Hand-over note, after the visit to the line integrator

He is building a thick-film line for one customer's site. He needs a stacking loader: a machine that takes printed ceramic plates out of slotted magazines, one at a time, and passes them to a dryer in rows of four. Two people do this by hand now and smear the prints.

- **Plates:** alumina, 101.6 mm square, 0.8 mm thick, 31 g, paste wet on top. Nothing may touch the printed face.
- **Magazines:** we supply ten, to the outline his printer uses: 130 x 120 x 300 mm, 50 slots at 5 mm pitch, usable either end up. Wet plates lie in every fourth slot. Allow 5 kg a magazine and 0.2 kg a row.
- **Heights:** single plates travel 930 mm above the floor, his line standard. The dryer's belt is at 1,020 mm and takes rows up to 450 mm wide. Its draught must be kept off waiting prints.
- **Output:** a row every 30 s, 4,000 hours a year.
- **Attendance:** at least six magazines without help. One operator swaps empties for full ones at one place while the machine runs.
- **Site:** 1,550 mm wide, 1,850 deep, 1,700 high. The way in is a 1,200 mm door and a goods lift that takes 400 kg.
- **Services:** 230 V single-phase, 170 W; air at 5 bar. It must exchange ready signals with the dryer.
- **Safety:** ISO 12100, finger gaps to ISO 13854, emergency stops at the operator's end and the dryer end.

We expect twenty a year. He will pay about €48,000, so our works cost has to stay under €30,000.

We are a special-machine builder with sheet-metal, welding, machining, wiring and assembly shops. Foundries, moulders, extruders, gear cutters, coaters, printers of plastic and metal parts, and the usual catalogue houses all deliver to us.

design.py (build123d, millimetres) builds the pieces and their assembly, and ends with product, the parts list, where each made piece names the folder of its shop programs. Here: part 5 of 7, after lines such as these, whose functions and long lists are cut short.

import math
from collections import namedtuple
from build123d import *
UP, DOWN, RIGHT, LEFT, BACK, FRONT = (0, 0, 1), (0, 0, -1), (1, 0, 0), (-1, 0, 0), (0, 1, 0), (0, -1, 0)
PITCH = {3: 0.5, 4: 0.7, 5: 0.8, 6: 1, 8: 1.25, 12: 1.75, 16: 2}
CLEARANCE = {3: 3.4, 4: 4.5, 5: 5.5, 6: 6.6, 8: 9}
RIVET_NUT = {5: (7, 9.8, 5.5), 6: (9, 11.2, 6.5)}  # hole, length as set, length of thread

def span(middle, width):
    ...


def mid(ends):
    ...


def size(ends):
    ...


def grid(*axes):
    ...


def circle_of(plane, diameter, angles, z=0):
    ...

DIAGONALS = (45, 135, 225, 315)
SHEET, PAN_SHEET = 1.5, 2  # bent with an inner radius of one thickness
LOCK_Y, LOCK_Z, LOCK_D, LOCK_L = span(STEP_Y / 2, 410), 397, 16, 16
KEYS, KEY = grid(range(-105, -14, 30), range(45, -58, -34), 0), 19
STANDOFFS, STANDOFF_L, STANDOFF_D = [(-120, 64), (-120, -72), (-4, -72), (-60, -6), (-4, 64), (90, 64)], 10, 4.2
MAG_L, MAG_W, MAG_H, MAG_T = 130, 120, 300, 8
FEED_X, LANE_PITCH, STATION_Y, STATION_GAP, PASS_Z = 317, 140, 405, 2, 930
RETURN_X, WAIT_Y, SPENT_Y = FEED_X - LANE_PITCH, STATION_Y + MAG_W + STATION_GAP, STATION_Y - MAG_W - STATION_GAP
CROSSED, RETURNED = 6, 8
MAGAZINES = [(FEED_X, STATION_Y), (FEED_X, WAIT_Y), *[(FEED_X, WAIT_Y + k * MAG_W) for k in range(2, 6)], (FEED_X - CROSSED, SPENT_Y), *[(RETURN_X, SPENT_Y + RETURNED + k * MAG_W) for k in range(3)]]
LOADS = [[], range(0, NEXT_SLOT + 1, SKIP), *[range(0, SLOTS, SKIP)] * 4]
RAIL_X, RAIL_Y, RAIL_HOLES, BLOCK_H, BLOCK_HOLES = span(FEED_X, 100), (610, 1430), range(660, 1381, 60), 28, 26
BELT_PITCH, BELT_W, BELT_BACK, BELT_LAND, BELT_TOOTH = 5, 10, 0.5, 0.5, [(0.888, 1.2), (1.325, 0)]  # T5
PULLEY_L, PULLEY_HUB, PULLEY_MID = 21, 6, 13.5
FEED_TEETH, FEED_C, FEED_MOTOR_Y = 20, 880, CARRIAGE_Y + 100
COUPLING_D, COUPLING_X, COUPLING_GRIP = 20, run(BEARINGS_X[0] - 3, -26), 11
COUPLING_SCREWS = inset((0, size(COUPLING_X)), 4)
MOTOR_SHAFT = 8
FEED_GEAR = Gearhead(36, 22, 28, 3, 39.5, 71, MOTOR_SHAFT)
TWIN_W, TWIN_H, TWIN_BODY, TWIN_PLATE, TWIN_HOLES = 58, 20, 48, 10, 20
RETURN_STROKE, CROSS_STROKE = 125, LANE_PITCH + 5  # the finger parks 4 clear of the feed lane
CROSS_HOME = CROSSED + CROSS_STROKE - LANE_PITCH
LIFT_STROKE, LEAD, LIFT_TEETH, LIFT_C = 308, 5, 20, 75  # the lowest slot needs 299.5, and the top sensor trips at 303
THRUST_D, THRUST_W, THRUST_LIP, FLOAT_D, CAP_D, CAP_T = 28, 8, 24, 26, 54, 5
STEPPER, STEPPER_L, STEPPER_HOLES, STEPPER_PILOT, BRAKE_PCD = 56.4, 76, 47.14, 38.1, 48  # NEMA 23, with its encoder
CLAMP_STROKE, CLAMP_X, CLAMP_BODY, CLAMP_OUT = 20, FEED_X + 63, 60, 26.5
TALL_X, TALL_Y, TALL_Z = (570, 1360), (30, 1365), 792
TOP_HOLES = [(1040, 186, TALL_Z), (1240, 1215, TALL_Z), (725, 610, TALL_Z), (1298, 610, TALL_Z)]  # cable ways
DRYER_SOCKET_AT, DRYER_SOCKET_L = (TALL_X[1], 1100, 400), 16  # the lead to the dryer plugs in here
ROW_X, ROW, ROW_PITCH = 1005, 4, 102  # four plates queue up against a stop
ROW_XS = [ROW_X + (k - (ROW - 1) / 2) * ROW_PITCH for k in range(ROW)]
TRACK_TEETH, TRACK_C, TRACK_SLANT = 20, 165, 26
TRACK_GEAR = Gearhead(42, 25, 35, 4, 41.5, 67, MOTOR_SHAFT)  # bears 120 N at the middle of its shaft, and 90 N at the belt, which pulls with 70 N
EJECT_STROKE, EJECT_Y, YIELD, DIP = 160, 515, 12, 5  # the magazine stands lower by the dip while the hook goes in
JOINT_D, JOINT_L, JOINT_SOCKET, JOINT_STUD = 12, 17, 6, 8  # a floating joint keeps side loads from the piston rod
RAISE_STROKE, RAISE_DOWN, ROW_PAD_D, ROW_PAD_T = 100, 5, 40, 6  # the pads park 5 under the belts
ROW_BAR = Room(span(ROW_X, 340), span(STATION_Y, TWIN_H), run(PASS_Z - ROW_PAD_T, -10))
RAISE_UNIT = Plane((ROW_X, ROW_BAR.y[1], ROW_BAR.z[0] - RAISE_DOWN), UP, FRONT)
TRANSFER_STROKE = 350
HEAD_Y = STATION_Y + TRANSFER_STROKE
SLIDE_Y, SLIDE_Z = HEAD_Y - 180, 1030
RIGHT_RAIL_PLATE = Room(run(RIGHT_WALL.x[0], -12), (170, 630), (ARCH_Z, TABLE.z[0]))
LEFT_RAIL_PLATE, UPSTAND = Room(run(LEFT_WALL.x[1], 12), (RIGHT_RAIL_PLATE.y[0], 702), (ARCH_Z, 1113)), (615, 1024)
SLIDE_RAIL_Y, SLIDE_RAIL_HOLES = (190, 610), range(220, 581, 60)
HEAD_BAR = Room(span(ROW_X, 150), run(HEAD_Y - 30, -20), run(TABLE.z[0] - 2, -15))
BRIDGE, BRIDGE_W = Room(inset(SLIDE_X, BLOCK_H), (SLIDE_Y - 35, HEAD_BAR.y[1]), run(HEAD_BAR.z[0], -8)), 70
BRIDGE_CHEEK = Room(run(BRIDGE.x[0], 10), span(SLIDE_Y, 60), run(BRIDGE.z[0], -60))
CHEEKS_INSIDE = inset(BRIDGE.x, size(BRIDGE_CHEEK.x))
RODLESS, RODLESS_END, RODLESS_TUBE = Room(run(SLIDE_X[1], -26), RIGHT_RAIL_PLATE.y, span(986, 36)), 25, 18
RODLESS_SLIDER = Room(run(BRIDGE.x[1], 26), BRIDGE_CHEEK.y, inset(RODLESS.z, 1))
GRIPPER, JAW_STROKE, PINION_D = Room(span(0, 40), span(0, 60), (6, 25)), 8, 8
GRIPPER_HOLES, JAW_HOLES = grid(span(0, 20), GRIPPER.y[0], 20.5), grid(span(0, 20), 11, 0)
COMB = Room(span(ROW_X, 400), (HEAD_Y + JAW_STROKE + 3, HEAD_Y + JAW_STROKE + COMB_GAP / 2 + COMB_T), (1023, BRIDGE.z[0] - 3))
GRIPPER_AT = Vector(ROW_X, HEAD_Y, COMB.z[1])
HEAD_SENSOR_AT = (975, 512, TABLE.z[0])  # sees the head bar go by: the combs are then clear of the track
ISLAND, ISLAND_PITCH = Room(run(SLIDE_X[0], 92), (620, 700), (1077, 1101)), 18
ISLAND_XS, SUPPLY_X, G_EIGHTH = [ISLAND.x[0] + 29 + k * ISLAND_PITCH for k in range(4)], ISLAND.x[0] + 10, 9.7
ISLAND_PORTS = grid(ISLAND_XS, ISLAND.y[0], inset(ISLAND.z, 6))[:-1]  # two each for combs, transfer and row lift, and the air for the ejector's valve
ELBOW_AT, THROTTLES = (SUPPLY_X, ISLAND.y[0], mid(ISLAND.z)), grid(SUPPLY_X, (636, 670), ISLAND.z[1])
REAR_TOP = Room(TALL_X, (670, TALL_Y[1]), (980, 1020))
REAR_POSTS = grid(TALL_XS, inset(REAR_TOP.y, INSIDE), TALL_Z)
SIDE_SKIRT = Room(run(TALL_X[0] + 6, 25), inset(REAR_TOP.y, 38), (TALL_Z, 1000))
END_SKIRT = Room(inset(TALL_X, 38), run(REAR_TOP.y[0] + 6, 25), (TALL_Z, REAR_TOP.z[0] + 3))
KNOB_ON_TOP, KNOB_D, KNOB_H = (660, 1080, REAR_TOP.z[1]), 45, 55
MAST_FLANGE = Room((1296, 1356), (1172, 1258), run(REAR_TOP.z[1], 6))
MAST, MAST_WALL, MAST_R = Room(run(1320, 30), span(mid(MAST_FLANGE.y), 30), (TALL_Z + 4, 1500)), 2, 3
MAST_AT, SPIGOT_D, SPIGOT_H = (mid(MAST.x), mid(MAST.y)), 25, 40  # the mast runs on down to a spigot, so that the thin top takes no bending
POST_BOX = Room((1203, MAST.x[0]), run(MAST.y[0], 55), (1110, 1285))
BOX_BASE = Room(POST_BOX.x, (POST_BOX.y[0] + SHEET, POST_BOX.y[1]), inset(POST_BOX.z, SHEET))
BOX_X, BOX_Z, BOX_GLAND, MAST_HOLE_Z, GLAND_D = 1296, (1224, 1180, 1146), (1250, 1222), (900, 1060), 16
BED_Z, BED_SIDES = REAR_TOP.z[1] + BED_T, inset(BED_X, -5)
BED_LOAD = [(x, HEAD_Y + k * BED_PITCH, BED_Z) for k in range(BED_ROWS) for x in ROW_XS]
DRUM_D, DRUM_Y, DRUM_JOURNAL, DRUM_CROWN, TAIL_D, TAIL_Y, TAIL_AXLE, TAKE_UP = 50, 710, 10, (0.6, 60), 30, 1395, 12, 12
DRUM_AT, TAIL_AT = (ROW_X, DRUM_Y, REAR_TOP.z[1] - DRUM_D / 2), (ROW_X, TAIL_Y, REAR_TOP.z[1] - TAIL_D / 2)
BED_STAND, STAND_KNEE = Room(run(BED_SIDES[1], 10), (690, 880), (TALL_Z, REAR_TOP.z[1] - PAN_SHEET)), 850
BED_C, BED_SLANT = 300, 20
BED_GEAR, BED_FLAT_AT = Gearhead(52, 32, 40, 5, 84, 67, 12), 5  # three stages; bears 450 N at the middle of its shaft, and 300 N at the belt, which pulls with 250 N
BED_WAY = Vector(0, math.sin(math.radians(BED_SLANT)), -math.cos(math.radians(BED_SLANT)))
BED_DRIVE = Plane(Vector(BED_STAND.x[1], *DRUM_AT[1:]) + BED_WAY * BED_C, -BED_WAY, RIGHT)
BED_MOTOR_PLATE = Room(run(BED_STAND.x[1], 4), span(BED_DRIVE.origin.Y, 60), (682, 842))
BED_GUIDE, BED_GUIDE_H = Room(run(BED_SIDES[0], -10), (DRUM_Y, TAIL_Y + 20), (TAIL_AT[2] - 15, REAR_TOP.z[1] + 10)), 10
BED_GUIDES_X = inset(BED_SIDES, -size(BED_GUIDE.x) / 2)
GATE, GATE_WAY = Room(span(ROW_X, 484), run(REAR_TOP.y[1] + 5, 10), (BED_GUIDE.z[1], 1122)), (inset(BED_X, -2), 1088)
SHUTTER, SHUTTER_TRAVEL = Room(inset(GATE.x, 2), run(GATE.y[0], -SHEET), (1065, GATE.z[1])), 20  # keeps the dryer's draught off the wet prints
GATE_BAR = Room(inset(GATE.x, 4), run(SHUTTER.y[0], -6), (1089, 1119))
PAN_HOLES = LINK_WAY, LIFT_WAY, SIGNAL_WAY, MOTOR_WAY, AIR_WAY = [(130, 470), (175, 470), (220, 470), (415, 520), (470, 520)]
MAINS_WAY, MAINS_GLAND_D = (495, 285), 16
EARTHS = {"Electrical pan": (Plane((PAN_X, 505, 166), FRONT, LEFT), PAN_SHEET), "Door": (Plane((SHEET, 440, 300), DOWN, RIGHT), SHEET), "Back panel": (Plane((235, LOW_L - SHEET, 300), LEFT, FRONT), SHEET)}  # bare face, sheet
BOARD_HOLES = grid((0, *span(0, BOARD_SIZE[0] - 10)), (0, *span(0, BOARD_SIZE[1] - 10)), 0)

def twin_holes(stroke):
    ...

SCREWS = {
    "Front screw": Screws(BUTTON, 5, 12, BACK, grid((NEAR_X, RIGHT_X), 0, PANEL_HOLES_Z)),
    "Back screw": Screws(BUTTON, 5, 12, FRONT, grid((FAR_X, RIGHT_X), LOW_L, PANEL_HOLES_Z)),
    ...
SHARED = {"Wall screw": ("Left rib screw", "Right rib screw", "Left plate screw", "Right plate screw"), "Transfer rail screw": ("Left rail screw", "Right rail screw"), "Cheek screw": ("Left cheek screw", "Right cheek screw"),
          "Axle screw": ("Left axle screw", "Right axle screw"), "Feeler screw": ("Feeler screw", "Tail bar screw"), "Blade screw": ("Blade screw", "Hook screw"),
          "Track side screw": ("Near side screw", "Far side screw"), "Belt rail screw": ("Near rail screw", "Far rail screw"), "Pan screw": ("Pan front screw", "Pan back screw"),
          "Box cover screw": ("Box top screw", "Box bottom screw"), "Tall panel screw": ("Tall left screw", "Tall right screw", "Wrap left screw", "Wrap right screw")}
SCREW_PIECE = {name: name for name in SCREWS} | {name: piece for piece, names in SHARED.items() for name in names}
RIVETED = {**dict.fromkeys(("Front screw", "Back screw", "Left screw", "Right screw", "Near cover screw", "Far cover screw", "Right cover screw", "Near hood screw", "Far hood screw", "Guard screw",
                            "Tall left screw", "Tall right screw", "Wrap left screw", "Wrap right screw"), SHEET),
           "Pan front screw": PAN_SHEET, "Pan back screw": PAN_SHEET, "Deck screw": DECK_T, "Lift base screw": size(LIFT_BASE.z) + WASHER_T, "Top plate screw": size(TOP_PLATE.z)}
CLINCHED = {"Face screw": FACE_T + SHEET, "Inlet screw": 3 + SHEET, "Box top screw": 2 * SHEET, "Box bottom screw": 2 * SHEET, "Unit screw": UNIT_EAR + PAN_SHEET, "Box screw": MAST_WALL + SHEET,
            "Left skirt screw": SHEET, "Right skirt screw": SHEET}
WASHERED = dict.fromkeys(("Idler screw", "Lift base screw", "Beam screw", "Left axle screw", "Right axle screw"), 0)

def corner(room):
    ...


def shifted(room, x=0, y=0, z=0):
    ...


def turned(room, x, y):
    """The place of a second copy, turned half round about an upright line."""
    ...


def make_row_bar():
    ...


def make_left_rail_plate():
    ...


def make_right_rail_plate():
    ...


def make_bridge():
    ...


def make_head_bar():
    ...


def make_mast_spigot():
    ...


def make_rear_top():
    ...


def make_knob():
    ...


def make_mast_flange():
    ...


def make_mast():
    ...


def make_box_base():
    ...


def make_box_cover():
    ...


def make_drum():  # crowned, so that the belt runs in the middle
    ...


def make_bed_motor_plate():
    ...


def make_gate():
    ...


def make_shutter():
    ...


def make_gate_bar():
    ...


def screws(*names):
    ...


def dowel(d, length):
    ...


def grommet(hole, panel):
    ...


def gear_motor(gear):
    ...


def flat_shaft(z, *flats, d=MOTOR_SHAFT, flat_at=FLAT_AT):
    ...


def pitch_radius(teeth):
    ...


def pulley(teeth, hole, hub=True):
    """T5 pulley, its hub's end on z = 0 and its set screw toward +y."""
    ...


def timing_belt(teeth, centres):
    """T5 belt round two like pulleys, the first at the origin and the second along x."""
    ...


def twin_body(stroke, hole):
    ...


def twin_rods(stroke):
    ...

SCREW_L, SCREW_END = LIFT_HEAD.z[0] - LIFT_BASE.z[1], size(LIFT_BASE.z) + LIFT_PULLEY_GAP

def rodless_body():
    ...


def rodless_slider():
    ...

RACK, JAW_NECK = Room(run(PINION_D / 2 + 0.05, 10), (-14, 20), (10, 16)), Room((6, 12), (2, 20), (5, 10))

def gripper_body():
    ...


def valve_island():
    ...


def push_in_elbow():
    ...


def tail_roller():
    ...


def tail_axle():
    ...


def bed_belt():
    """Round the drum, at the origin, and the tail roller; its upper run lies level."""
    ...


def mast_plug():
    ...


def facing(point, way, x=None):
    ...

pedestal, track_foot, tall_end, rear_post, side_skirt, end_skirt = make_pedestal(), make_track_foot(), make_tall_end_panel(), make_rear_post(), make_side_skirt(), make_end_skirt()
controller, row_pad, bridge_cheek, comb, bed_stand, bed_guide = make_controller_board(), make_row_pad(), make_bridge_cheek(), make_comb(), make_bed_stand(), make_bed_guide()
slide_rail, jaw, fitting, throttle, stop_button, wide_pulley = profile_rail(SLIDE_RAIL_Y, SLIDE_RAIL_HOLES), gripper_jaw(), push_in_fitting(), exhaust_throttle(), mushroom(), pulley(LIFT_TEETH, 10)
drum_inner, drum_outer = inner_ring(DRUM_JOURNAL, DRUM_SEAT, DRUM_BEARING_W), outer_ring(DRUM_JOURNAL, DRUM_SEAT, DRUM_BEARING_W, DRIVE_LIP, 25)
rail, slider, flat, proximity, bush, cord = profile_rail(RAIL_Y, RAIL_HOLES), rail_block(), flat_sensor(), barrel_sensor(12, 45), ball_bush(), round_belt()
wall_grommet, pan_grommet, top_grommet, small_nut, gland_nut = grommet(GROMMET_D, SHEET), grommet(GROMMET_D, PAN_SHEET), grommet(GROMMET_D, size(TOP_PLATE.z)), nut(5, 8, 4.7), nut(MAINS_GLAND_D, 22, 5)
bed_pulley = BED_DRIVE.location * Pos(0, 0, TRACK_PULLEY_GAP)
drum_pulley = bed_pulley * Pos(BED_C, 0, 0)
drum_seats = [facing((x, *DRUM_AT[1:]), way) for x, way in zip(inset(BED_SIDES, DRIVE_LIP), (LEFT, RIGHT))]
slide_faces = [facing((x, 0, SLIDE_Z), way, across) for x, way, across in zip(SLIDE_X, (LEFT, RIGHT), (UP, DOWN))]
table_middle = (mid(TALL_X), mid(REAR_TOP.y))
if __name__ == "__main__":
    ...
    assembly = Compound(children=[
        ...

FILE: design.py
        RAISE_UNIT.location * twin_body(RAISE_STROKE, CLEARANCE[4]),  # Row cylinder-1
        RAISE_UNIT.location * Pos(RAISE_DOWN, 0, 0) * twin_rods(RAISE_STROKE),  # Row rods-1
        corner(ROW_BAR) * make_row_bar(),  # Row bar-1
        *[Location((x, STATION_Y, ROW_BAR.z[1])) * row_pad for x in ROW_XS],  # Row pad
        corner(LEFT_RAIL_PLATE) * make_left_rail_plate(),  # Left rail plate-1
        corner(RIGHT_RAIL_PLATE) * make_right_rail_plate(),  # Right rail plate-1
        *[place * Pos(0, SLIDE_RAIL_Y[0], 0) * slide_rail for place in slide_faces],  # Transfer rail
        *[place * Pos(0, SLIDE_Y, 0) * slider for place in slide_faces],  # Transfer block
        corner(RODLESS) * rodless_body(),  # Transfer cylinder-1
        corner(RODLESS_SLIDER) * rodless_slider(),  # Transfer slider-1
        *[shifted(BRIDGE_CHEEK, x=x - BRIDGE_CHEEK.x[0]) * bridge_cheek for x in (BRIDGE.x[0], CHEEKS_INSIDE[1])],  # Bridge cheek
        corner(BRIDGE) * make_bridge(),  # Bridge-1
        corner(HEAD_BAR) * make_head_bar(),  # Head bar-1
        Location(GRIPPER_AT) * gripper_body(),  # Gripper-1
        *[Location(GRIPPER_AT, (0, 0, turn)) * Pos(0, JAW_STROKE, 0) * jaw for turn in (0, 180)],  # Gripper jaw
        Location(GRIPPER_AT + (0, 0, RACK.z[0])) * dowel(PINION_D, size(RACK.z)),  # Gripper pinion-1
        *[place * comb for place in (corner(COMB), turned(COMB, ROW_X, HEAD_Y))],  # Comb
        facing(HEAD_SENSOR_AT, DOWN) * proximity,  # Head sensor-1
        corner(ISLAND) * valve_island(),  # Valve island-1
        *[facing(p, FRONT, RIGHT) * fitting for p in ISLAND_PORTS],  # Tube fitting
        facing(ELBOW_AT, FRONT, LEFT) * push_in_elbow(),  # Hose elbow-1
        *[Location(p) * throttle for p in THROTTLES],  # Exhaust throttle
        *[Location(p) * rear_post for p in REAR_POSTS],  # Rear post
        corner(REAR_TOP) * make_rear_top(),  # Rear top-1
        *[place * side_skirt for place in (corner(SIDE_SKIRT), turned(SIDE_SKIRT, *table_middle))],  # Side skirt
        *[place * end_skirt for place in (corner(END_SKIRT), turned(END_SKIRT, *table_middle))],  # End skirt
        *[shifted(BED_STAND, x=x) * bed_stand for x in (-size(BED_GUIDES_X), 0)],  # Bed stand
        *[place * drum_inner for place in drum_seats],  # Drum inner ring
        *[place * drum_outer for place in drum_seats],  # Drum outer ring
        facing(DRUM_AT, RIGHT, -BED_WAY) * make_drum(),  # Drum-1
        drum_pulley * wide_pulley,  # Drum pulley-1
        corner(BED_MOTOR_PLATE) * make_bed_motor_plate(),  # Bed motor plate-1
        BED_DRIVE.location * gear_motor(BED_GEAR),  # Bed motor-1
        BED_DRIVE.location * flat_shaft((-10, 25), (5, 25), d=BED_GEAR.shaft, flat_at=BED_FLAT_AT),  # Bed motor shaft-1
        bed_pulley * pulley(TRACK_TEETH, BED_GEAR.shaft),  # Bed pulley-1
        bed_pulley * timing_belt(TRACK_TEETH, BED_C),  # Drum belt-1
        *[shifted(BED_GUIDE, x=x) * bed_guide for x in (0, size(BED_GUIDES_X))],  # Bed guide
        facing(TAIL_AT, RIGHT) * tail_roller(),  # Tail roller-1
        facing(TAIL_AT, RIGHT) * tail_axle(),  # Tail axle-1
        Location(DRUM_AT) * bed_belt(),  # Bed belt-1
        corner(SHUTTER) * make_shutter(),  # Shutter-1
        corner(GATE) * make_gate(),  # Gate-1
        corner(GATE_BAR) * make_gate_bar(),  # Gate bar-1
        Location(KNOB_ON_TOP) * make_knob(),  # Knob-1
        corner(MAST_FLANGE) * make_mast_flange(),  # Mast flange-1
        corner(MAST) * make_mast(),  # Mast-1
        Location((*MAST_AT, TALL_Z)) * make_mast_spigot(),  # Mast spigot-1
        Location((mid(MAST.x), mid(MAST.y), MAST.z[1])) * mast_plug(),  # Mast plug-1
        corner(BOX_BASE) * make_box_base(),  # Box base-1
        corner(POST_BOX) * make_box_cover(),  # Box cover-1
        Location((*BOX_GLAND, POST_BOX.z[0])) * grommet(GLAND_D, SHEET),  # Box grommet-1
        *[facing((MAST.x[0], mid(MAST.y), z), RIGHT) * grommet(GLAND_D, MAST_WALL) for z in MAST_HOLE_Z],  # Mast grommet
        *[facing(p, DOWN) * top_grommet for p in TOP_HOLES],  # Top grommet
        *[facing((x, y, REAR_TOP.z[1] - PAN_SHEET), DOWN) * small_nut for x, y, _ in SCREWS["Mast screw"].at],  # Mast nut
        *screws("Front screw"),  # Front screw
        *screws("Back screw"),  # Back screw
        *screws("Left screw"),  # Left screw
        *screws("Right screw"),  # Right screw
        *screws("Near cover screw"),  # Near cover screw
        *screws("Far cover screw"),  # Far cover screw
        *screws("Right cover screw"),  # Right cover screw
        *screws("Near hood screw"),  # Near hood screw
        *screws("Far hood screw"),  # Far hood screw
        *screws("Face screw"),  # Face screw
        *screws("Key board screw"),  # Key board screw
        *screws("Guard screw"),  # Guard screw
        *screws("Deck screw"),  # Deck screw
        *screws("Guide screw"),  # Guide screw
        *screws("Wear strip screw"),  # Wear strip screw
        *screws("Crossing screw"),  # Crossing screw
        *screws("Apron screw"),  # Apron screw
        *screws("Lane stop screw"),  # Lane stop screw
        *screws("Feeler screw", "Tail bar screw"),  # Feeler screw
        *screws("Rail screw"),  # Rail screw
        *screws("Carriage screw"),  # Carriage screw
        *screws("Finger screw"),  # Finger screw
        *screws("Pusher screw"),  # Pusher screw
        *screws("Belt clamp screw"),  # Belt clamp screw
        *screws("Bracket screw"),  # Bracket screw
        *screws("Block screw"),  # Block screw
        *screws("Feed motor screw"),  # Feed motor screw
        *screws("Idler screw"),  # Idler screw
        *screws("End sensor screw"),  # End sensor screw
        *screws("Cross cylinder screw"),  # Cross cylinder screw
        *screws("Return cylinder screw"),  # Return cylinder screw
        *screws("Cross finger screw"),  # Cross finger screw
        *screws("Return pad screw"),  # Return pad screw
        *screws("Lift base screw"),  # Lift base screw
        *screws("Post foot screw"),  # Post foot screw
        *screws("Post head screw"),  # Post head screw
        *screws("Bearing cap screw"),  # Bearing cap screw
        *screws("Ball nut screw"),  # Ball nut screw
        *screws("Bush screw"),  # Bush screw
        *screws("Shaft foot screw"),  # Shaft foot screw
        *screws("Nut plate screw"),  # Nut plate screw
        *screws("Platform screw"),  # Platform screw
        *screws("Shroud screw"),  # Shroud screw
        *screws("Foot key screw"),  # Foot key screw
        *screws("Top sensor screw"),  # Top sensor screw
        *screws("Stepper screw"),  # Stepper screw
        *screws("Stepper plate screw"),  # Stepper plate screw
        *screws("Brake screw"),  # Brake screw
        *screws("Slit plate screw"),  # Slit plate screw
        *screws("Fork screw"),  # Fork screw
        *screws("Clamp cylinder screw"),  # Clamp cylinder screw
        *screws("Yoke screw"),  # Yoke screw
        *screws("Pull rod screw"),  # Pull rod screw
        *screws("Clamp plate screw"),  # Clamp plate screw
        *screws("Magazine foot screw"),  # Magazine foot screw
        *screws("Magazine top screw"),  # Magazine top screw
        *screws("Tie screw"),  # Tie screw
        *screws("Tall tie screw"),  # Tall tie screw
        *screws("Tie foot screw"),  # Tie foot screw
        *screws("Tie head screw"),  # Tie head screw
        *screws("Tall left screw", "Tall right screw", "Wrap left screw", "Wrap right screw"),  # Tall panel screw
        *screws("Top plate screw"),  # Top plate screw
        *screws("Wall foot screw"),  # Wall foot screw
        *screws("Left rib screw", "Right rib screw", "Left plate screw", "Right plate screw"),  # Wall screw
        *screws("Table screw"),  # Table screw
        *screws("Wall top screw"),  # Wall top screw
        *screws("Corner block screw"),  # Corner block screw
        *screws("Edge bar screw"),  # Edge bar screw
        *screws("Left rail screw", "Right rail screw"),  # Transfer rail screw
        *screws("Left cheek screw", "Right cheek screw"),  # Cheek screw
        *screws("Slider screw"),  # Slider screw
        *screws("Rodless screw"),  # Rodless screw
        *screws("Bridge screw"),  # Bridge screw
        *screws("Head bar screw"),  # Head bar screw
        *screws("Gripper screw"),  # Gripper screw
        *screws("Comb screw"),  # Comb screw
        *screws("Island screw"),  # Island screw
        *screws("Row stop screw"),  # Row stop screw
        *screws("Row stand screw"),  # Row stand screw
        *screws("Row cylinder screw"),  # Row cylinder screw
        *screws("Row bar screw"),  # Row bar screw
        *screws("Row pad screw"),  # Row pad screw
        *screws("Junction screw"),  # Junction screw
        *screws("Strip screw"),  # Strip screw
        *screws("Clip screw"),  # Clip screw
        *screws("Track foot screw"),  # Track foot screw
        *screws("Pedestal screw"),  # Pedestal screw
        *screws("Near side screw", "Far side screw"),  # Track side screw
        *screws("Near rail screw", "Far rail screw"),  # Belt rail screw
        *screws("Drive plate screw"),  # Drive plate screw
        *screws("Track motor screw"),  # Track motor screw
        *screws("Track box screw"),  # Track box screw
        *screws("Eye screw"),  # Eye screw
        *screws("Column screw"),  # Column screw
        *screws("Beam screw"),  # Beam screw
        *screws("Head screw"),  # Head screw
        *screws("Nose block screw"),  # Nose block screw
        *screws("Arm screw"),  # Arm screw
        *screws("Blade screw", "Hook screw"),  # Blade screw
        *screws("Valve screw"),  # Valve screw
        *screws("Rear top screw"),  # Rear top screw
        *screws("Skirt screw"),  # Skirt screw
        *screws("Left skirt screw"),  # Left skirt screw
        *screws("Right skirt screw"),  # Right skirt screw
        *screws("Bed stand screw"),  # Bed stand screw
        *screws("Bed plate screw"),  # Bed plate screw
        *screws("Bed motor screw"),  # Bed motor screw
        *screws("Bed guide screw"),  # Bed guide screw
        *screws("Left axle screw", "Right axle screw"),  # Axle screw
        *screws("Row pan screw"),  # Row pan screw
        *screws("Row board screw"),  # Row board screw
        *screws("Gate screw"),  # Gate screw
        *screws("Gate bar screw"),  # Gate bar screw
        *screws("Knob screw"),  # Knob screw
        *screws("Mast screw"),  # Mast screw
        *screws("Box screw"),  # Box screw
        *screws("Box top screw", "Box bottom screw"),  # Box cover screw
        *screws("Pan front screw", "Pan back screw"),  # Pan screw
        *screws("Supply screw"),  # Supply screw
        *screws("Board screw"),  # Board screw
        *screws("Unit screw"),  # Unit screw
        *screws("Inlet screw"),  # Inlet screw
        *screws("Regulator screw"),  # Regulator screw
    ])

    PALE, DARK, BRIGHT = "#e4e2d8 paint", "#1b1b1d paint", "aluminium"
    DC01, S235, ALU, STAINLESS, ACETAL = "steel DC01", "mild steel S235", "aluminium 6061-T6", "stainless steel 304", "acetal (POM)"
    MADE = [
        (S235, PALE, ["Right rail", "Near rail", "Far rail", "Wide cross", "Narrow cross", "Low post", "Tall rail", "Tall cross", "Tall post", "Foot plate", "Foot pad", "Castor plate", "Lock catch", "Mast flange", "Mast"]),
        (S235, "zinc steel", ["Tie plate", "Top plate", "Beam", "Stepper plate", "Bed motor plate"]),
        (S235, "blackened steel", ["Drive plate"]),
        (DC01, PALE, ["Front panel", "Back panel", "Right panel", "Left panel", "Door", "Door hook", "Near cover", "Far cover", "Right cover", "Near hood", "Far hood", "Console", "Console cheek",
                      "Tall end panel", "Tall left panel", "Tall right panel", "Junction cover", "Box base", "Box cover"]),
        (DC01, DARK, ["Side skirt", "End skirt", "Shutter"]),
        ("galvanised steel DX51D", "zinc steel", ["Electrical pan", "Row pan", "Lift guard"]),
        (ALU, BRIGHT, ["Guide bar", "Short guide", "Upper tie", "Apron", "Return spacer", "Lane stop", "Carriage", "Finger", "Pusher", "Belt clamp", "Motor bracket", "Bearing block", "Idler bracket", "Lift base", "Lift head", "Lift post", "Platform post",
                       "Bearing cap", "Nut plate", "Clamp yoke", "Clamp plate", "Magazine side", "Magazine end", "Beam post", "Ejector head", "Ejector arm", "Blade", "Nose block",
                       "Near track side", "Far track side", "Belt rail", "Track foot", "Left wall", "Right wall", "Corner block", "Edge bar", "Rear post", "Mast spigot", "Feeler bar",
                       "Row stand", "Row bar", "Bridge cheek", "Head bar", "Bed stand", "Drum", "Bed guide"]),
        (ALU, "#d8d7cf paint", ["Face plate", "Key frame"]),
        (ALU, "grey anodised", ["Left rail plate", "Right rail plate"]),
        (ALU, "black anodised", ["Deck", "Pedestal", "Rib", "Table", "Bridge", "Gate"]),
        (ALU, "dark grey anodised", ["Gate bar"]),
        (ALU, "grey paint", ["Platform"]),  # PTFE
        (STAINLESS, "stainless steel", ["Cross finger", "Slit plate", "Foot key", "Near shroud", "Far shroud", "Shroud back", "Rear top", "Wear strip", "Comb", "Blade spring", "Feeler spring"]),
        ("stainless steel 303", "stainless steel", ["Feed shaft", "Pull rod", "Cone", "Plunger", "Drive roller", "Idler roller", "Feeler rod"]),
        ("hardened shaft steel", "chrome", ["Guide shaft", "Ejector rod"]),
        (ACETAL, "white plastic", ["Crossing plate", "Return pad", "Hook", "Row stop", "Row pad", "Knob"]),
        ("rubber", "black rubber", ["Clamp pad"]),  # urethane
        ("FR4", "green", ["Key board", "Controller board"]),
    ]
    pieces = {name: {"folder": name.lower().replace(" ", "_"), "material": material, "finish": finish} for material, finish, names in MADE for name in names}
    pieces |= {SCREW_PIECE[name]: {"bought": f"{s.standard} M{s.d}x{s.length}", "finish": "stainless steel"} for name, s in SCREWS.items()}
    for name in ("Front screw", "Back screw", "Left screw", "Right screw", "Near cover screw", "Far cover screw", "Right cover screw", "Near hood screw", "Far hood screw", "Tall panel screw"):
        pieces[name]["finish"] = PALE

    def threads(male, d, pitch, starts, way, length):
        return [{"male": male, "d": d, "pitch": pitch, "from": list(p), "to": list(Vector(p) + Vector(way) * length)} for p in starts]

    def buy(name, bought, finish, grams, material="steel", *lists, **more):
        pieces[name] = {"bought": bought, "finish": finish, "grams": grams, "material": material, **more, **({"threads": sum(lists, [])} if lists else {})}

    O = [(0, 0, 0)]
    CASTOR, LOCK, RAIL = "swivel castor 75 x 25, stem M12 x 25, 60 kg", "cam lock 16 x 16, cam 32", "profile rail and carriage 15, standard, 820 long, 11.4 kN"
    FEED_MOTOR, TRACK_MOTOR = "DC motor with planetary gearhead and encoder, dia 36, 24 V 1 A, 60 rpm, 3 N m", "DC motor with planetary gearhead, dia 42, 24 V 2.8 A, 200 rpm, 1.5 N m"
    STEPPER_NAME, BRAKE, BALL_SCREW = "stepper motor size 23 with encoder, 56 x 76, double shaft 8, 1.2 N m, 2.8 A", "power-off holding brake for a size 23 stepper, 1 N m, 24 V 8 W, D bore 8", "ball screw and nut 16 x 5, thread 410 long, 13.5 kN"
    CROSS, RETURN, RAISE = [f"twin-rod air cylinder 16 x {stroke}, with reed switches" for stroke in (CROSS_STROKE, RETURN_STROKE, RAISE_STROKE)]
    COMPACT, ROUND, IDLER = "compact air cylinder 16 x 25, inside thread M4, with reed switches", "round air cylinder 10 x 160, with reed switches", "timing idler T5, 20 teeth, on ball bearings, with stud"
    THRUST = "angular contact ball bearing 7001, 12 x 28 x 8"
    BED_MOTOR, TAIL = "DC motor with planetary gearhead and encoder, dia 52, 24 V 1 A, 30 rpm, 3 N m, side load 450 N", "conveyor roller 30 x 444, steel tube on ball bearings, axle 12 tapped M6, 600 N"
    SLIDE_RAIL, BAND = "profile rail and carriage 15, standard, 420 long, 11.4 kN", "rodless air cylinder 16 x 350, magnetic coupling, floating slider, both ports at one end, with cushions and reed switches"
    GRIP = "low parallel gripper: air cylinder 12 with rack and pinion, 8 a jaw, 48 N, with reed switches"
    buy("Castor fork", CASTOR, "zinc steel", 187, "zinc steel", threads(True, 12, 1.75, O, UP, 25))
    buy("Castor wheel", CASTOR, "black rubber", 101, "rubber")
    buy("Levelling foot", "levelling foot M16 x 120, base 60, 800 kg", "zinc steel", 390, "zinc steel", threads(True, 16, 2, [(0, 0, 16)], UP, 119))
    buy("Lock barrel", LOCK, "dark grey chrome", 22, "zinc", threads(True, LOCK_D, 1, O, DOWN, LOCK_L))
    buy("Lock cam", LOCK, "zinc steel", 14, "zinc steel", threads(False, LOCK_D, 1, [(0, 0, -SHEET)], DOWN, LOCK_L - SHEET))
    buy("Key", "key switch 12 x 12 with cap 19 x 19, 50 mA", "#d9d9d4 plastic", 3, "ABS")
    buy("Display", "LED display, four digits, 50 x 19, 5 V", "#2a0c0c plastic", 8, "PC")
    buy("Push button", "panel push button 16 mm, momentary, raised, 24 V 3 A", "black plastic", 14, "PA6", threads(True, 16, 1, O, DOWN, 16))
    buy("Power button", "panel push button 12 mm, square bezel, momentary, 2 NO, 24 V 2 A", "grey plastic", 9, "PA6", threads(True, 12, 0.75, O, DOWN, 16))
    buy("Stop collar", "collar for a 16 mm emergency stop button, 44 x 13", "#f4efc8 plastic", 9, "PA6")
    buy("Stop button", "emergency stop button 16 mm, 30 mm head, twist release, 2 NC", "#8c1410 plastic", 28, "PA6", threads(True, 16, 1, O, DOWN, 16))
    buy("Panel nut", "panel nut M16 x 1", "nickel", 3, "brass", threads(False, 16, 1, O, UP, 3))
    buy("Small panel nut", "panel nut M12 x 0.75", "nickel", 1.4, "brass", threads(False, 12, 0.75, O, UP, 3))
    buy("Power supply", "enclosed power supply 24 V 150 W, 6.5 A, 159 x 97 x 30, with terminal cover", BRIGHT, 480, "aluminium", threads(False, 3, 0.5, grid(span(0, 117), span(0, 77), 0), UP, 4))
    buy("Mains filter", "mains filter 250 V 6 A, with finger-safe terminals", "grey plastic", 130, "PA6 V0")
    buy("Breaker", "earth-leakage breaker, two poles, 250 V 6 A, 30 mA", "#d0d0d0 plastic", 190, "PA6 V0")
    buy("Contactor", "contactor 9 A with mirror contact, coil 24 V DC 3 W with Zener suppressor", "grey plastic", 300, "PA6 V0")
    buy("Safety relay", "emergency stop relay, two channels with cross-fault detection, monitored reset, 24 V 2 W", "yellow plastic", 220, "PA6 V0")
    buy("Dump valve", "3/2 soft-start and dump solenoid valve, normally vented, with silencer, 24 V 1.5 W, G1/8", BRIGHT, 250, "aluminium")
    buy("Terminal block", "finger-safe terminal block, six ways with earth, 250 V 15 A", "black plastic", 90, "PA6 V0")
    buy("Stepper driver", "closed-loop stepper driver 24 V, 4.2 A, step and direction, with current limit and overload alarm", "black anodised", 280, "aluminium")
    buy("Valve manifold", "manifold with three 5/3 exhaust-centre solenoid valves and flow controls, 24 V 1 W a coil, M5", BRIGHT, 520, "aluminium")
    buy("Mains inlet", "mains entry module: C14 inlet, two-pole switch and 4 A fuse, with insulating boot, 250 V", "black plastic", 30, "PA6 V0")
    buy("Filter regulator", "air filter regulator G1/4 with gauge and automatic drain, 10 bar", "grey plastic", 260, "aluminium", threads(False, 4, 0.7, grid(span(0, 28), 22, 0), DOWN, 10))
    buy("Pan grommet", "open grommet, hole 30, bore 24, for 2 mm sheet", "black rubber", 4, "rubber", flexible=True)
    buy("Wall grommet", "open grommet, hole 30, bore 24, for 1.5 mm sheet", "black rubber", 4, "rubber", flexible=True)
    buy("Box grommet", "open grommet, hole 16, bore 10, for 1.5 mm sheet", "black rubber", 1.2, "rubber", flexible=True)
    buy("Mast grommet", "open grommet, hole 16, bore 10, for 2 mm sheet", "black rubber", 1.2, "rubber", flexible=True)
    buy("Top grommet", "open grommet, hole 30, bore 24, for 6 mm plate", "black rubber", 4, "rubber", flexible=True)
    for name, d, grams in (("Panel rivet nut", 5, 2), ("Frame rivet nut", 6, 4)):
        _, length, threaded = RIVET_NUT[d]
        buy(name, f"blind rivet nut M{d}, small countersunk head, sheet 0.5-3, steel", "zinc steel", grams, "zinc steel", threads(False, d, PITCH[d], [(0, 0, length)], DOWN, threaded), set=True)
    buy("Mains gland", "cable gland M16 x 1.5, for cable of 4 to 8 mm", "grey plastic", 8, "PA6", threads(True, MAINS_GLAND_D, 1.5, O, DOWN, 8))
    buy("Gland nut", "gland lock nut M16 x 1.5", "grey plastic", 1.5, "PA6", threads(False, MAINS_GLAND_D, 1.5, O, UP, 5))
    buy("Dryer socket", "panel socket M12, five poles, front-mounted, thread M16 x 1.5", "nickel", 20, "brass", threads(True, MAINS_GLAND_D, 1.5, O, DOWN, DRYER_SOCKET_L))
    for name, d in (("Large cable clip", 6), ("Small cable clip", 4)):
        buy(name, f"nylon P-clip {d} mm, 10 wide, M4, black", "black plastic", 0.6, "PA6")
    buy("Large washer", "large or penny washer ISO7093 M6, 18 x 1.6, zinc steel", "zinc steel", 2.8, "mild steel")
    buy("Earth washer", "serrated lock washer DIN 6798 A, M4", "zinc steel", 0.2, "spring steel")
    buy("Earth tag", "crimp ring lug M4, 2.5 mm2", "tin", 1.2, "copper")
    buy("Bumper", "urethane bumper washer for a 20 mm shaft, 32 x 3", "black rubber", 2, "rubber")
    for name, kind in (("Barrel sensor", "flush, 4 mm"), ("Head sensor", "flush, cable at the side, 4 mm"), ("Home sensor", "non-flush, 10 mm")):
        buy(name, f"proximity sensor M12 x 1, {kind} on all metals, 24 V, NPN", "nickel", 25, "brass", threads(True, 12, 1, O, DOWN, 45))
    buy("Sensor nut", "sensor lock nut M12 x 1, 17 x 4", "nickel", 4, "brass", threads(False, 12, 1, O, UP, 4))
    buy("Jam sensor", "proximity sensor M5 x 0.5, 1 mm, 24 V, NPN", "stainless steel", 4, "stainless steel", threads(True, 5, 0.5, O, DOWN, 25))
    for name in ("End sensor", "Top sensor"):
        buy(name, "flat proximity sensor, side-looking, 5 mm, 24 V, NPN", "orange plastic", 6, "PBT")
    buy("Gap sensor", "laser photo sensor M8 x 1, background suppression to 290 mm, 24 V, NPN", "stainless steel", 12, "stainless steel", threads(True, 8, 1, O, DOWN, 35))
    buy("Track sensor", "reflective photo sensor head, 24 V, NPN", "black plastic", 6, "PBT")
    buy("Slot sensor", "slotted photo sensor, 5 mm gap, 24 V, NPN", "black plastic", 6, "PBT")
    for rail_name, block_name, unit, grams in (("Feed rail", "Rail block", RAIL, 1190), ("Transfer rail", "Transfer block", SLIDE_RAIL, 610)):
        buy(rail_name, unit, "ground steel", grams, "bearing steel")
        buy(block_name, unit, "ground steel", 180, "bearing steel", threads(False, 4, 0.7, grid(span(0, BLOCK_HOLES), span(0, BLOCK_HOLES), -BLOCK_H), UP, 6))
    for name, unit, gear, finish, grams in (("Feed motor", FEED_MOTOR, FEED_GEAR, "steel", 409), ("Track motor", TRACK_MOTOR, TRACK_GEAR, "black paint", 650), ("Bed motor", BED_MOTOR, BED_GEAR, "black paint", 1450)):
        buy(name, unit, finish, grams, "steel", threads(False, gear.screw, PITCH[gear.screw], circle_of(Plane.XY, gear.pcd, DIAGONALS), DOWN, gear.screw + 4))
        buy(f"{name} shaft", unit, "steel", {8: 11, 12: 30}[gear.shaft])
    for name, teeth, hole in (("Motor pulley", FEED_TEETH, MOTOR_SHAFT), ("Screw pulley", LIFT_TEETH, 10), ("Track pulley", TRACK_TEETH, MOTOR_SHAFT), ("Drum pulley", LIFT_TEETH, DRUM_JOURNAL), ("Bed pulley", TRACK_TEETH, BED_GEAR.shaft)):
        buy(name, f"timing pulley T5, {teeth} teeth, 10 mm belt, bore {hole}", BRIGHT, 1.6 * teeth, "aluminium", threads(False, 4, 0.7, [(0, hole / 2, PULLEY_HUB / 2)], BACK, pitch_radius(teeth) - 5 - hole / 2))
    for name, teeth, centres in (("Feed belt", FEED_TEETH, FEED_C), ("Lift belt", LIFT_TEETH, LIFT_C), ("Track belt", TRACK_TEETH, TRACK_C), ("Drum belt", TRACK_TEETH, BED_C)):
        length = teeth * BELT_PITCH + 2 * centres
        buy(name, f"timing belt T5, 10 wide, endless, {length} long", "black rubber", round(0.024 * length), "rubber", flexible=True)
    buy("Round belt", "round drive belt 3 mm, urethane, 1590 long, butt-welded in place", "dark green rubber", 13, "rubber", flexible=True)
    buy("Coupling", "jaw coupling 20 x 26, bores 8, set screws M4, 5 N m", BRIGHT, 18, "aluminium", threads(False, 4, 0.7, grid(0, MOTOR_SHAFT / 2, COUPLING_SCREWS), BACK, (COUPLING_D - MOTOR_SHAFT) / 2))
    buy("Feed idler", IDLER, BRIGHT, 40, "aluminium")
    buy("Idler stud", IDLER, "steel", 20, "steel", threads(False, 6, 1, [(0, 0, -1)], UP, 16))
    for name, unit, stroke in (("Cross", CROSS, CROSS_STROKE), ("Return", RETURN, RETURN_STROKE), ("Row", RAISE, RAISE_STROKE)):
        buy(f"{name} cylinder", unit, BRIGHT, 3 * stroke + 60, "aluminium", *[threads(False, 4, 0.7, twin_holes(stroke), UP, TWIN_H)] * (unit == RETURN))
        buy(f"{name} rods", unit, "chrome", stroke + 30, "steel", threads(False, 4, 0.7, grid(0, span(0, 16), TWIN_H / 2), LEFT, TWIN_PLATE))
    buy("Thrust inner ring", THRUST, "ground steel", 8, "bearing steel")
    buy("Thrust outer ring", THRUST, "ground steel", 14, "bearing steel")
    for name, grams in (("Roller inner ring", 1.6), ("Roller outer ring", 3)):
        buy(name, "flanged ball bearing F688ZZ, 8 x 16 x 5", "ground steel", grams, "bearing steel")
    for name, grams in (("Drive inner ring", 2.5), ("Drive outer ring", 5.5)):
        buy(name, "flanged ball bearing F698ZZ, 8 x 19 x 6", "ground steel", grams, "bearing steel")
    buy("Shaft circlip", "external circlip DIN 471, 8 x 0.8", "blackened steel", 0.2, "spring steel", flexible=True)
    buy("Circlip", "external circlip DIN 471, 10 x 1", "blackened steel", 0.4, "spring steel", flexible=True)
    buy("Lock nut", "precision lock nut M12 x 1, 21 x 12", "blackened steel", 20, "steel", threads(False, 12, 1, [(0, 0, -2 * THRUST_W)], DOWN, 12))
    buy("Ball screw", BALL_SCREW, "bright steel", 655, "bearing steel", threads(True, 12, 1, [(0, 0, 1 - 2 * THRUST_W)], DOWN, SCREW_END + 1 - 2 * THRUST_W))
    buy("Ball nut", BALL_SCREW, "grey steel", 220, "bearing steel")
    buy("Stepper", STEPPER_NAME, "black paint", 790, "steel", threads(False, 3, 0.5, circle_of(Plane.XY, BRAKE_PCD, (0, 120, 240), -STEPPER_L), UP, 8))
    buy("Stepper shaft", STEPPER_NAME, "ground steel", 44)
    buy("Brake", BRAKE, "zinc steel", 330)
    buy("Brake rotor", BRAKE, "black", 30)
    buy("Ball bush", "linear ball bush 20 x 32 x 80, long, flanged, 1400 N", "ground steel", 260, "bearing steel")
    buy("Buffer", "rubber buffer 20 x 25, stud M6 x 18", "black rubber", 16, "rubber", threads(True, 6, 1, O, DOWN, 18))
    buy("Pull bush", "wrapped PTFE composite bush 10 x 12 x 12", "steel", 3, "steel")
    buy("Rod bush", "flanged sintered bush 12 x 16 x 12, flange 20 x 2", "bronze", 8, "sintered bronze")

    buy("Clamp cylinder", COMPACT, BRIGHT, 97, "aluminium", threads(False, 4, 0.7, grid(span(0, 18), span(0, 18), 0), UP, 8))
    buy("Clamp piston", COMPACT, "stainless steel", 20, "stainless steel", threads(False, 4, 0.7, [(0, 0, CLAMP_BODY + CLAMP_OUT)], DOWN, 10))
    buy("Ejector cylinder", ROUND, "stainless steel", 58, "stainless steel", threads(True, 12, 1.25, O, UP, 12))
    buy("Ejector piston", ROUND, "chrome", 23, "stainless steel", threads(True, 4, 0.7, [(0, 0, 16)], UP, 12))
    buy("Floating joint", "floating joint M4 x 0.7, 0.5 mm and 5 degrees of play, 54 N", "nickel", 10, "steel",
        threads(True, 4, 0.7, O, DOWN, JOINT_STUD), threads(False, 4, 0.7, [(0, 0, JOINT_L)], DOWN, JOINT_SOCKET))
    buy("Ejector valve", "5/3 exhaust-centre solenoid valve with flow controls, 24 V 1 W a coil, M5", "#e8e8e4 plastic", 110, "aluminium")
    buy("Plug box", "sensor and valve distribution box, 24 V, eight ports", "black plastic", 160, "PA6")
    buy("Sensor amplifier", "two-channel photo sensor amplifier, 24 V 2 W", "#eeeeea plastic", 240, "ABS")
    buy("Terminal strip", "double-deck terminal strip, 18 ways, 15 A", "black plastic", 70, "PA6 V0")
    buy("Mast plug", "tube plug 30 x 30", "#e4e2d8 plastic", 5, "HDPE")

    def within(room, points):
        return [tuple(Vector(p) - corner(room).position) for p in points]

    def mouths(name, room):
        """Where these screws enter the left face of a unit."""
        return within(room, [(room.x[0], y, z) for _, y, z in SCREWS[name].at])

    buy("Transfer cylinder", BAND, BRIGHT, 330, "aluminium")
    buy("Transfer slider", BAND, "black anodised", 130, "aluminium", threads(False, 4, 0.7, mouths("Slider screw", RODLESS_SLIDER), RIGHT, 8))
    buy("Gripper", GRIP, BRIGHT, 130, "aluminium", threads(False, 4, 0.7, GRIPPER_HOLES, BACK, 11))
    buy("Gripper jaw", GRIP, "ground steel", 35, "stainless steel", threads(False, 3, 0.5, JAW_HOLES, UP, 5.6))
    buy("Gripper pinion", GRIP, "steel", 2)
    buy("Valve island", "manifold with three 5/3 closed-centre solenoid valves and flow controls, 24 V 1 W a coil, ports M5, supply and exhausts G1/8", "dark grey anodised", 520, "aluminium",
        threads(False, 4, 0.7, mouths("Island screw", ISLAND), RIGHT, 10), threads(False, 5, 0.8, within(ISLAND, ISLAND_PORTS), BACK, 5),
        threads(False, G_EIGHTH, 0.907, within(ISLAND, [ELBOW_AT]), BACK, 7), threads(False, G_EIGHTH, 0.907, within(ISLAND, THROTTLES), DOWN, 7))
    buy("Tube fitting", "push-in fitting M5, for 4 mm tube", "nickel", 3, "brass", threads(True, 5, 0.8, O, DOWN, 4))
    buy("Hose elbow", "swivel push-in elbow G1/8, for 8 mm hose", "nickel", 16, "brass", threads(True, G_EIGHTH, 0.907, O, DOWN, 6))
    buy("Exhaust throttle", "exhaust throttle with silencer G1/8", "nickel", 22, "brass", threads(True, G_EIGHTH, 0.907, O, DOWN, 6))
    for name, grams in (("Drum inner ring", 3.5), ("Drum outer ring", 7.5)):
        buy(name, "flanged ball bearing F6900ZZ, 10 x 22 x 6", "ground steel", grams, "bearing steel")
    buy("Tail roller", TAIL, "zinc steel", 520)
    buy("Tail axle", TAIL, "steel", 390, "steel", *[threads(False, 6, 1, [(0, 0, z)], way, 16) for z, way in zip(span(0, size(BED_SIDES)), (UP, DOWN))])
    buy("Bed belt", "conveyor belt 440 x 1, urethane on fabric, antistatic, 1500 long, finger-spliced in place", "#77797a rubber", 730, "rubber", flexible=True)
    for name in ("Substrate", "Row substrate", "Bed substrate"):
        buy(name, "alumina substrate 101.6 x 101.6 x 0.8", "white ceramic", 31, "ceramic", prop=True)
    pieces |= {name: {"bought": bought} for name, bought in {
        "Foot nut": "ISO4032 M16", "Mast nut": "ISO4032 M5", "Earth nut": "ISO4032 M4", "Rod nut": "ISO4032 M4", "Jam sensor nut": "ISO4035 M5x0.5", "Gap sensor nut": "ISO4035 M8x1",
        "Washer": "ISO7089 M6", "Small clinch nut": "CLINCH M3", "Clinch nut": "CLINCH M4", "Earth stud": "STUD M4x10", "Key standoff": "STANDOFF M3x10", "Board standoff": "STANDOFF M3x10", "Set screw": "ISO4026 M4x5", "E-clip": "DIN6799 4",
        "Floating inner ring": "BEARING 6000", "Floating outer ring": "BEARING 6000", "Rail dowel": "ISO2338 5x12", "Tie dowel": "ISO2338 5x16", "Feeler pin": "ISO2338 8x24"}.items()}
    pieces["Earth stud"]["finish"] = PALE  # its head is painted over with the panel

    def copies(name, *numbers):
        return [f"{name}-{k}" for k in numbers]

    def first(name, count, start=1):
        return copies(name, *range(start, start + count))

    def screw_set(name):
        sets = SHARED.get(SCREW_PIECE[name], (name,))
        return first(SCREW_PIECE[name], len(SCREWS[name].at), 1 + sum(len(SCREWS[n].at) for n in sets[:sets.index(name)]))

    def every(*names):
        """All copies of these screws; of any other piece, its one copy or the one named."""
        return [c for n in names for c in (screw_set(n) if n in SCREWS else [n if n[-1].isdigit() else f"{n}-1"])]

    def nuts_of(name, wanted=None):
        """The copies of nut or washer that belong to these screws."""
        d = SCREWS[name].d
        table, piece = next((table, names[d]) for table, names in ((RIVETED, {5: "Panel rivet nut", 6: "Frame rivet nut"}), (CLINCHED, {3: "Small clinch nut", 4: "Clinch nut"}),
                                                                   (WASHERED, {6: "Washer"})) if name in table and wanted in (None, table))
        before = [n for n in list(table)[:list(table).index(name)] if SCREWS[n].d == d]
        return first(piece, len(SCREWS[name].at), 1 + len(every(*before)))

    def plates_in(k):
        return first("Substrate", len(LOADS[k]), 1 + sum(map(len, LOADS[:k]))) if k < len(LOADS) else []

    def magazine(k):
        return first("Magazine side", 2, 2 * k + 1) + first("Magazine end", 2, 2 * k + 1) + first("Magazine foot screw", 4, 4 * k + 1) + first("Magazine top screw", 4, 4 * k + 1) + plates_in(k)

    NEXT_PLATE = plates_in(1)[-1]
    IN_ROW, ON_BED = [f"row plate {k}" for k in range(ROW)], [f"bed plate {k}" for k in range(len(BED_LOAD))]
    bodies = {
        "frame": [],
        "feed carriage": every("Carriage", "Pusher", "Belt clamp", "Carriage screw", "Finger screw", "Pusher screw", "Belt clamp screw") + first("Rail block", 2) + first("Finger", 2),
        "feed rotor": every("Feed motor shaft", "Coupling", "Feed shaft", "Motor pulley-1") + copies("Set screw", 1, 6, 7) + first("Drive inner ring", 2) + first("Shaft circlip", 2),
        "feed idler": every("Feed idler"),
        "lift table": every("Nut plate", "Ball nut", "Platform", "Foot key", "Near shroud", "Far shroud", "Shroud back", "Slot sensor", "Barrel sensor-3", "Sensor nut-4", "Gap sensor", "Gap sensor nut", "Clamp cylinder",
                            "Ball nut screw", "Bush screw", "Nut plate screw", "Platform screw", "Shroud screw", "Foot key screw", "Fork screw", "Clamp cylinder screw")
        + first("Ball bush", 2) + first("Platform post", 4) + first("Pull bush", 2),
        "lift spindle": every("Ball screw", "Lock nut", "Circlip", "Floating inner ring", "Screw pulley", "Set screw-3") + first("Thrust inner ring", 2),
        "lift rotor": every("Stepper shaft", "Brake rotor", "Motor pulley-2", "Set screw-2"),
        "clamp jaw": every("Clamp piston", "Clamp yoke", "Clamp plate", "Clamp pad", "Yoke screw", "Pull rod screw", "Clamp plate screw") + first("Pull rod", 2) + first("Cone", 2),
        "ejector slide": every("Ejector piston", "Floating joint", "Ejector arm", "Jam sensor", "Jam sensor nut", "Rod nut", "Blade spring", "Arm screw") + first("Ejector rod", 2),
        "blade": every("Plunger", "E-clip", "Blade", "Hook", "Blade screw", "Hook screw"),
        "drive roller": every("Drive roller", "Track pulley-2", "Set screw-5") + first("Roller inner ring", 2),
        "idler roller": every("Idler roller") + first("Roller inner ring", 2, 3),
        "track rotor": every("Track motor shaft", "Track pulley-1", "Set screw-4"),
        "cross slide": every("Cross rods", "Cross finger", "Cross finger screw"),
        "return slide": every("Return rods", "Return pad", "Return pad screw"),
        "feeler": every("Feeler screw", "Tail bar screw") + first("Feeler bar", 2) + first("Feeler rod", 2),
        "row table": every("Row rods", "Row bar", "Row bar screw", "Row pad screw") + first("Row pad", ROW),
        "bridge": every("Bridge", "Head bar", "Gripper", "Transfer slider", "Left cheek screw", "Right cheek screw", "Slider screw", "Bridge screw", "Head bar screw", "Gripper screw")
        + first("Transfer block", 2) + first("Bridge cheek", 2),
        "far comb": every("Gripper jaw-1", "Comb-1") + first("Comb screw", 2),
        "near comb": every("Gripper jaw-2", "Comb-2") + first("Comb screw", 2, 3),
        "gripper pinion": every("Gripper pinion"),
        "drum": every("Drum", "Drum pulley", "Set screw-9") + first("Drum inner ring", 2),
        "bed rotor": every("Bed motor shaft", "Bed pulley-1", "Set screw-8"),
        "tail roller": every("Tail roller"),
        **{name: [f"Row substrate-{k}"] for k, name in enumerate(IN_ROW, 1)},
        **{name: [f"Bed substrate-{k}"] for k, name in enumerate(ON_BED, 1)},
        "next plate": [NEXT_PLATE],
        **{f"magazine {k}": [c for c in magazine(k) if c != NEXT_PLATE] for k in range(len(MAGAZINES))},
    }

    def welds(*pairs):
        return [[a, b, "weld"] for a, b in pairs]

    LOW_FRAME = [(f"{rail}-{level}", f"Wide cross-{k}") for level, ks in ((1, (1, 2, 3)), (2, (4, 5))) for k in ks for rail in ("Right rail", "Near rail")]
    LOW_FRAME += [(f"{rail}-{level}", f"Narrow cross-{level}") for level in (1, 2) for rail in ("Right rail", "Far rail")] + [("Far rail-1", "Wide cross-3"), ("Far rail-2", "Wide cross-5")]
    LOW_FRAME += [(f"{rail} rail-{level}", f"Low post-{k}") for level in (1, 2) for k, rail in enumerate(("Near", "Near", "Far", "Right", "Right", "Right", "Far"), 1)]
    LOW_FRAME += [("Far rail-1", "Foot plate-1"), ("Right rail-1", "Foot plate-2"), ("Near rail-1", "Foot pad-1"), ("Right rail-1", "Foot pad-2"), ("Wide cross-2", "Castor plate-1"), ("Wide cross-2", "Castor plate-2")]
    LOW_FRAME += [(f"Lock catch-{k}", f"Low post-{k}") for k in (1, 2)]
    TALL_FRAME = [(f"Tall rail-{r}", f"Tall cross-{k}") for rs, ks in (((1, 2), (1, 2)), ((3, 4), (3, 4, 5))) for r in rs for k in ks]
    TALL_FRAME += [(f"Tall rail-{r + level}", f"Tall post-{k}") for level in (0, 2) for r, ks in ((1, (1, 2)), (2, (3, 4))) for k in ks]
    TALL_FRAME += [pair for k in (1, 2) for pair in ((f"Tall cross-{k}", f"Foot plate-{k + 2}"), (f"Tall cross-{k}", f"Castor plate-{k + 2}"), ("Tall rail-2", f"Foot pad-{k + 2}"))]
    SHEETS = [("Console-1", "Console cheek-1"), ("Console-1", "Console cheek-2"), ("Console-1", "Near hood-1"), ("Near shroud-1", "Far shroud-1"), ("Near shroud-1", "Shroud back-1"), ("Far shroud-1", "Shroud back-1")]
    joins = welds(*LOW_FRAME, *TALL_FRAME, *SHEETS, ("Door hook-1", "Door-1"), ("Door hook-2", "Door-1"), ("Mast-1", "Mast flange-1"))  # MIG on the frames, TIG stitches on the sheets, spot welds on the door
    joins += [[c, "Face plate-1", "press"] for c in first("Key standoff", len(STANDOFFS))]
    BOARD_STANDOFFS = [first("Board standoff", len(BOARD_HOLES), 1 + k * len(BOARD_HOLES)) for k in (0, 1)]
    joins += [[c, host, "press"] for cs, host in zip(BOARD_STANDOFFS, every("Electrical pan", "Row pan")) for c in cs]
    RIVETED_IN = {"Front screw": copies("Low post", 1, 1, 4, 4), "Back screw": copies("Low post", 7, 7, 6, 6), "Left screw": copies("Low post", 3, 3, 7, 7) + ["Far rail-1"],
                  "Right screw": copies("Low post", 4, 4, 5, 5, 6, 6) + ["Right rail-1"], "Near cover screw": copies("Low post", 1, 2) + ["Near rail-2"], "Far cover screw": copies("Low post", 3, 7) + ["Far rail-2"] * 2,
                  "Right cover screw": copies("Low post", 4, 5, 6) + ["Right rail-2"] * 3, "Near hood screw": copies("Low post", 1, 1, 4, 4), "Far hood screw": copies("Low post", 7, 7, 6, 6),
                  "Pan front screw": ["Low post-1"] * 2, "Pan back screw": ["Low post-2"] * 2,
                  "Guard screw": copies("Wide cross", 1, 2, 3) * 2, "Lift base screw": copies("Wide cross", 2, 3) * 2, "Deck screw": ["Right rail-2"] * 4 + ["Near rail-2"] * 2 + ["Far rail-2"] * 2}
    RIVETED_IN_TALL = {"Tall left screw": copies("Tall rail", 1, 3) * 3, "Tall right screw": copies("Tall rail", 2, 4) * 3, "Wrap left screw": copies("Tall rail", 1, 3) * 2,
                       "Wrap right screw": copies("Tall rail", 2, 4) * 2, "Top plate screw": copies("Tall rail", 3, 3, 4, 4)}
    joins += [[c, host, "stake"] for name, hosts in {**RIVETED_IN, **RIVETED_IN_TALL}.items() for c, host in zip(nuts_of(name), hosts)]  # set with a pulling tool
    joins += [[c, host, "press"] for name, host in zip(CLINCHED, every("Console", "Back panel", "Box base", "Box base", "Electrical pan", "Box base", "Side skirt-1", "Side skirt-2")) for c in nuts_of(name)]
    joins += [[f"Earth stud-{k}", f"{host}-1", "press"] for k, host in enumerate(EARTHS, 1)]
    joins += [[c, "Key board-1", "solder"] for c in first("Key", len(KEYS)) + ["Display-1"]]
    PRESSED = [(first("Pull bush", 2), "Platform-1"), (first("Rod bush", 4), "Ejector head-1"), (first("Cone", 2), "Clamp plate-1"), (["Mast plug-1"], "Mast-1"), (["Bumper-1"], "Guide shaft-1"), (["Bumper-2"], "Guide shaft-2"),
               (copies("Roller outer ring", 1, 3), "Near track side-1"), (copies("Roller outer ring", 2, 4), "Far track side-1"), (first("Drive outer ring", 2), "Bearing block-1"),
               (first("Rail dowel", 3) + ["Tie dowel-1", "Feeler pin-1"], "Deck-1"), (["Tie dowel-2"], "Top plate-1"), *[([f"Drum outer ring-{k}"], f"Bed stand-{k}") for k in (1, 2)]]
    PUSHED_ON = [(first("Roller inner ring", 2), "Drive roller-1"), (first("Roller inner ring", 2, 3), "Idler roller-1"), (first("Drive inner ring", 2), "Feed shaft-1"),
                 (["Floating inner ring-1"], "Ball screw-1"), (["Brake rotor-1"], "Stepper shaft-1"), (first("Drum inner ring", 2), "Drum-1")]
    joins += [[c, host, "press"] for cs, host in PRESSED for c in cs]
    joins += [[c, host, "press"] for cs, host in PUSHED_ON for c in cs]  # light push fits; shoulders and circlips hold the rings, and a flat drives the brake's rotor
    joins += [[c, "Feed shaft-1", "snap"] for c in first("Shaft circlip", 2)]
    joins += [["Clamp pad-1", "Clamp plate-1", "glue"], ["Circlip-1", "Ball screw-1", "snap"], ["E-clip-1", "Plunger-1", "snap"], ["Key frame-1", "Face plate-1", "glue"]]
    joins += [[c, "Electrical pan-1", "snap"] for c in first("Pan grommet", len(PAN_HOLES))]
    joins += [["Wall grommet-1", "Right panel-1", "snap"], ["Wall grommet-2", "Tall left panel-1", "snap"], ["Box grommet-1", "Box cover-1", "snap"], *[[c, "Mast-1", "snap"] for c in first("Mast grommet", 2)]]
    joins += [[c, "Top plate-1", "snap"] for c in first("Top grommet", len(TOP_HOLES))]

    def joint(name, kind, on, moves, at, axis, ends=None, **more):
        return {"name": name, "type": kind, "on": on, "moves": moves, "at": list(at), "axis": list(axis), **({"range": list(ends)} if ends else {}), **more}

    PUSHED_BACK, PUSHED_OVER, STEP_IN = RETURN_STROKE - RETURNED, CROSSED - LANE_PITCH, STATION_Y - WAIT_Y
    QUEUE, EMPTIES = [f"magazine {k}" for k in range(2, 6)], [f"magazine {k}" for k in range(7, 10)]
    BLADE_IN, HEAD_BACK, RAISED = {"eject": -EJECT_STROKE}, {"transfer": -TRANSFER_STROKE}, RAISE_STROKE - RAISE_DOWN
    # A magazine change, each state on top of the one before: room in the return lane, the crossing clear, the empty magazine off the lift, the full one on it
    ROOM_MADE = {**{n: PUSHED_BACK for n in EMPTIES[::-1]}, "return": -RETURNED}
    CROSSING_CLEAR = {**ROOM_MADE, "magazine 6": PUSHED_OVER, "cross shift": CROSS_HOME, "clamp": CLAMP_STROKE}
    STATION_CLEAR = {**CROSSING_CLEAR, "magazine 0": -MAG_W}
    CHANGED = {**STATION_CLEAR, "magazine 1": STEP_IN}
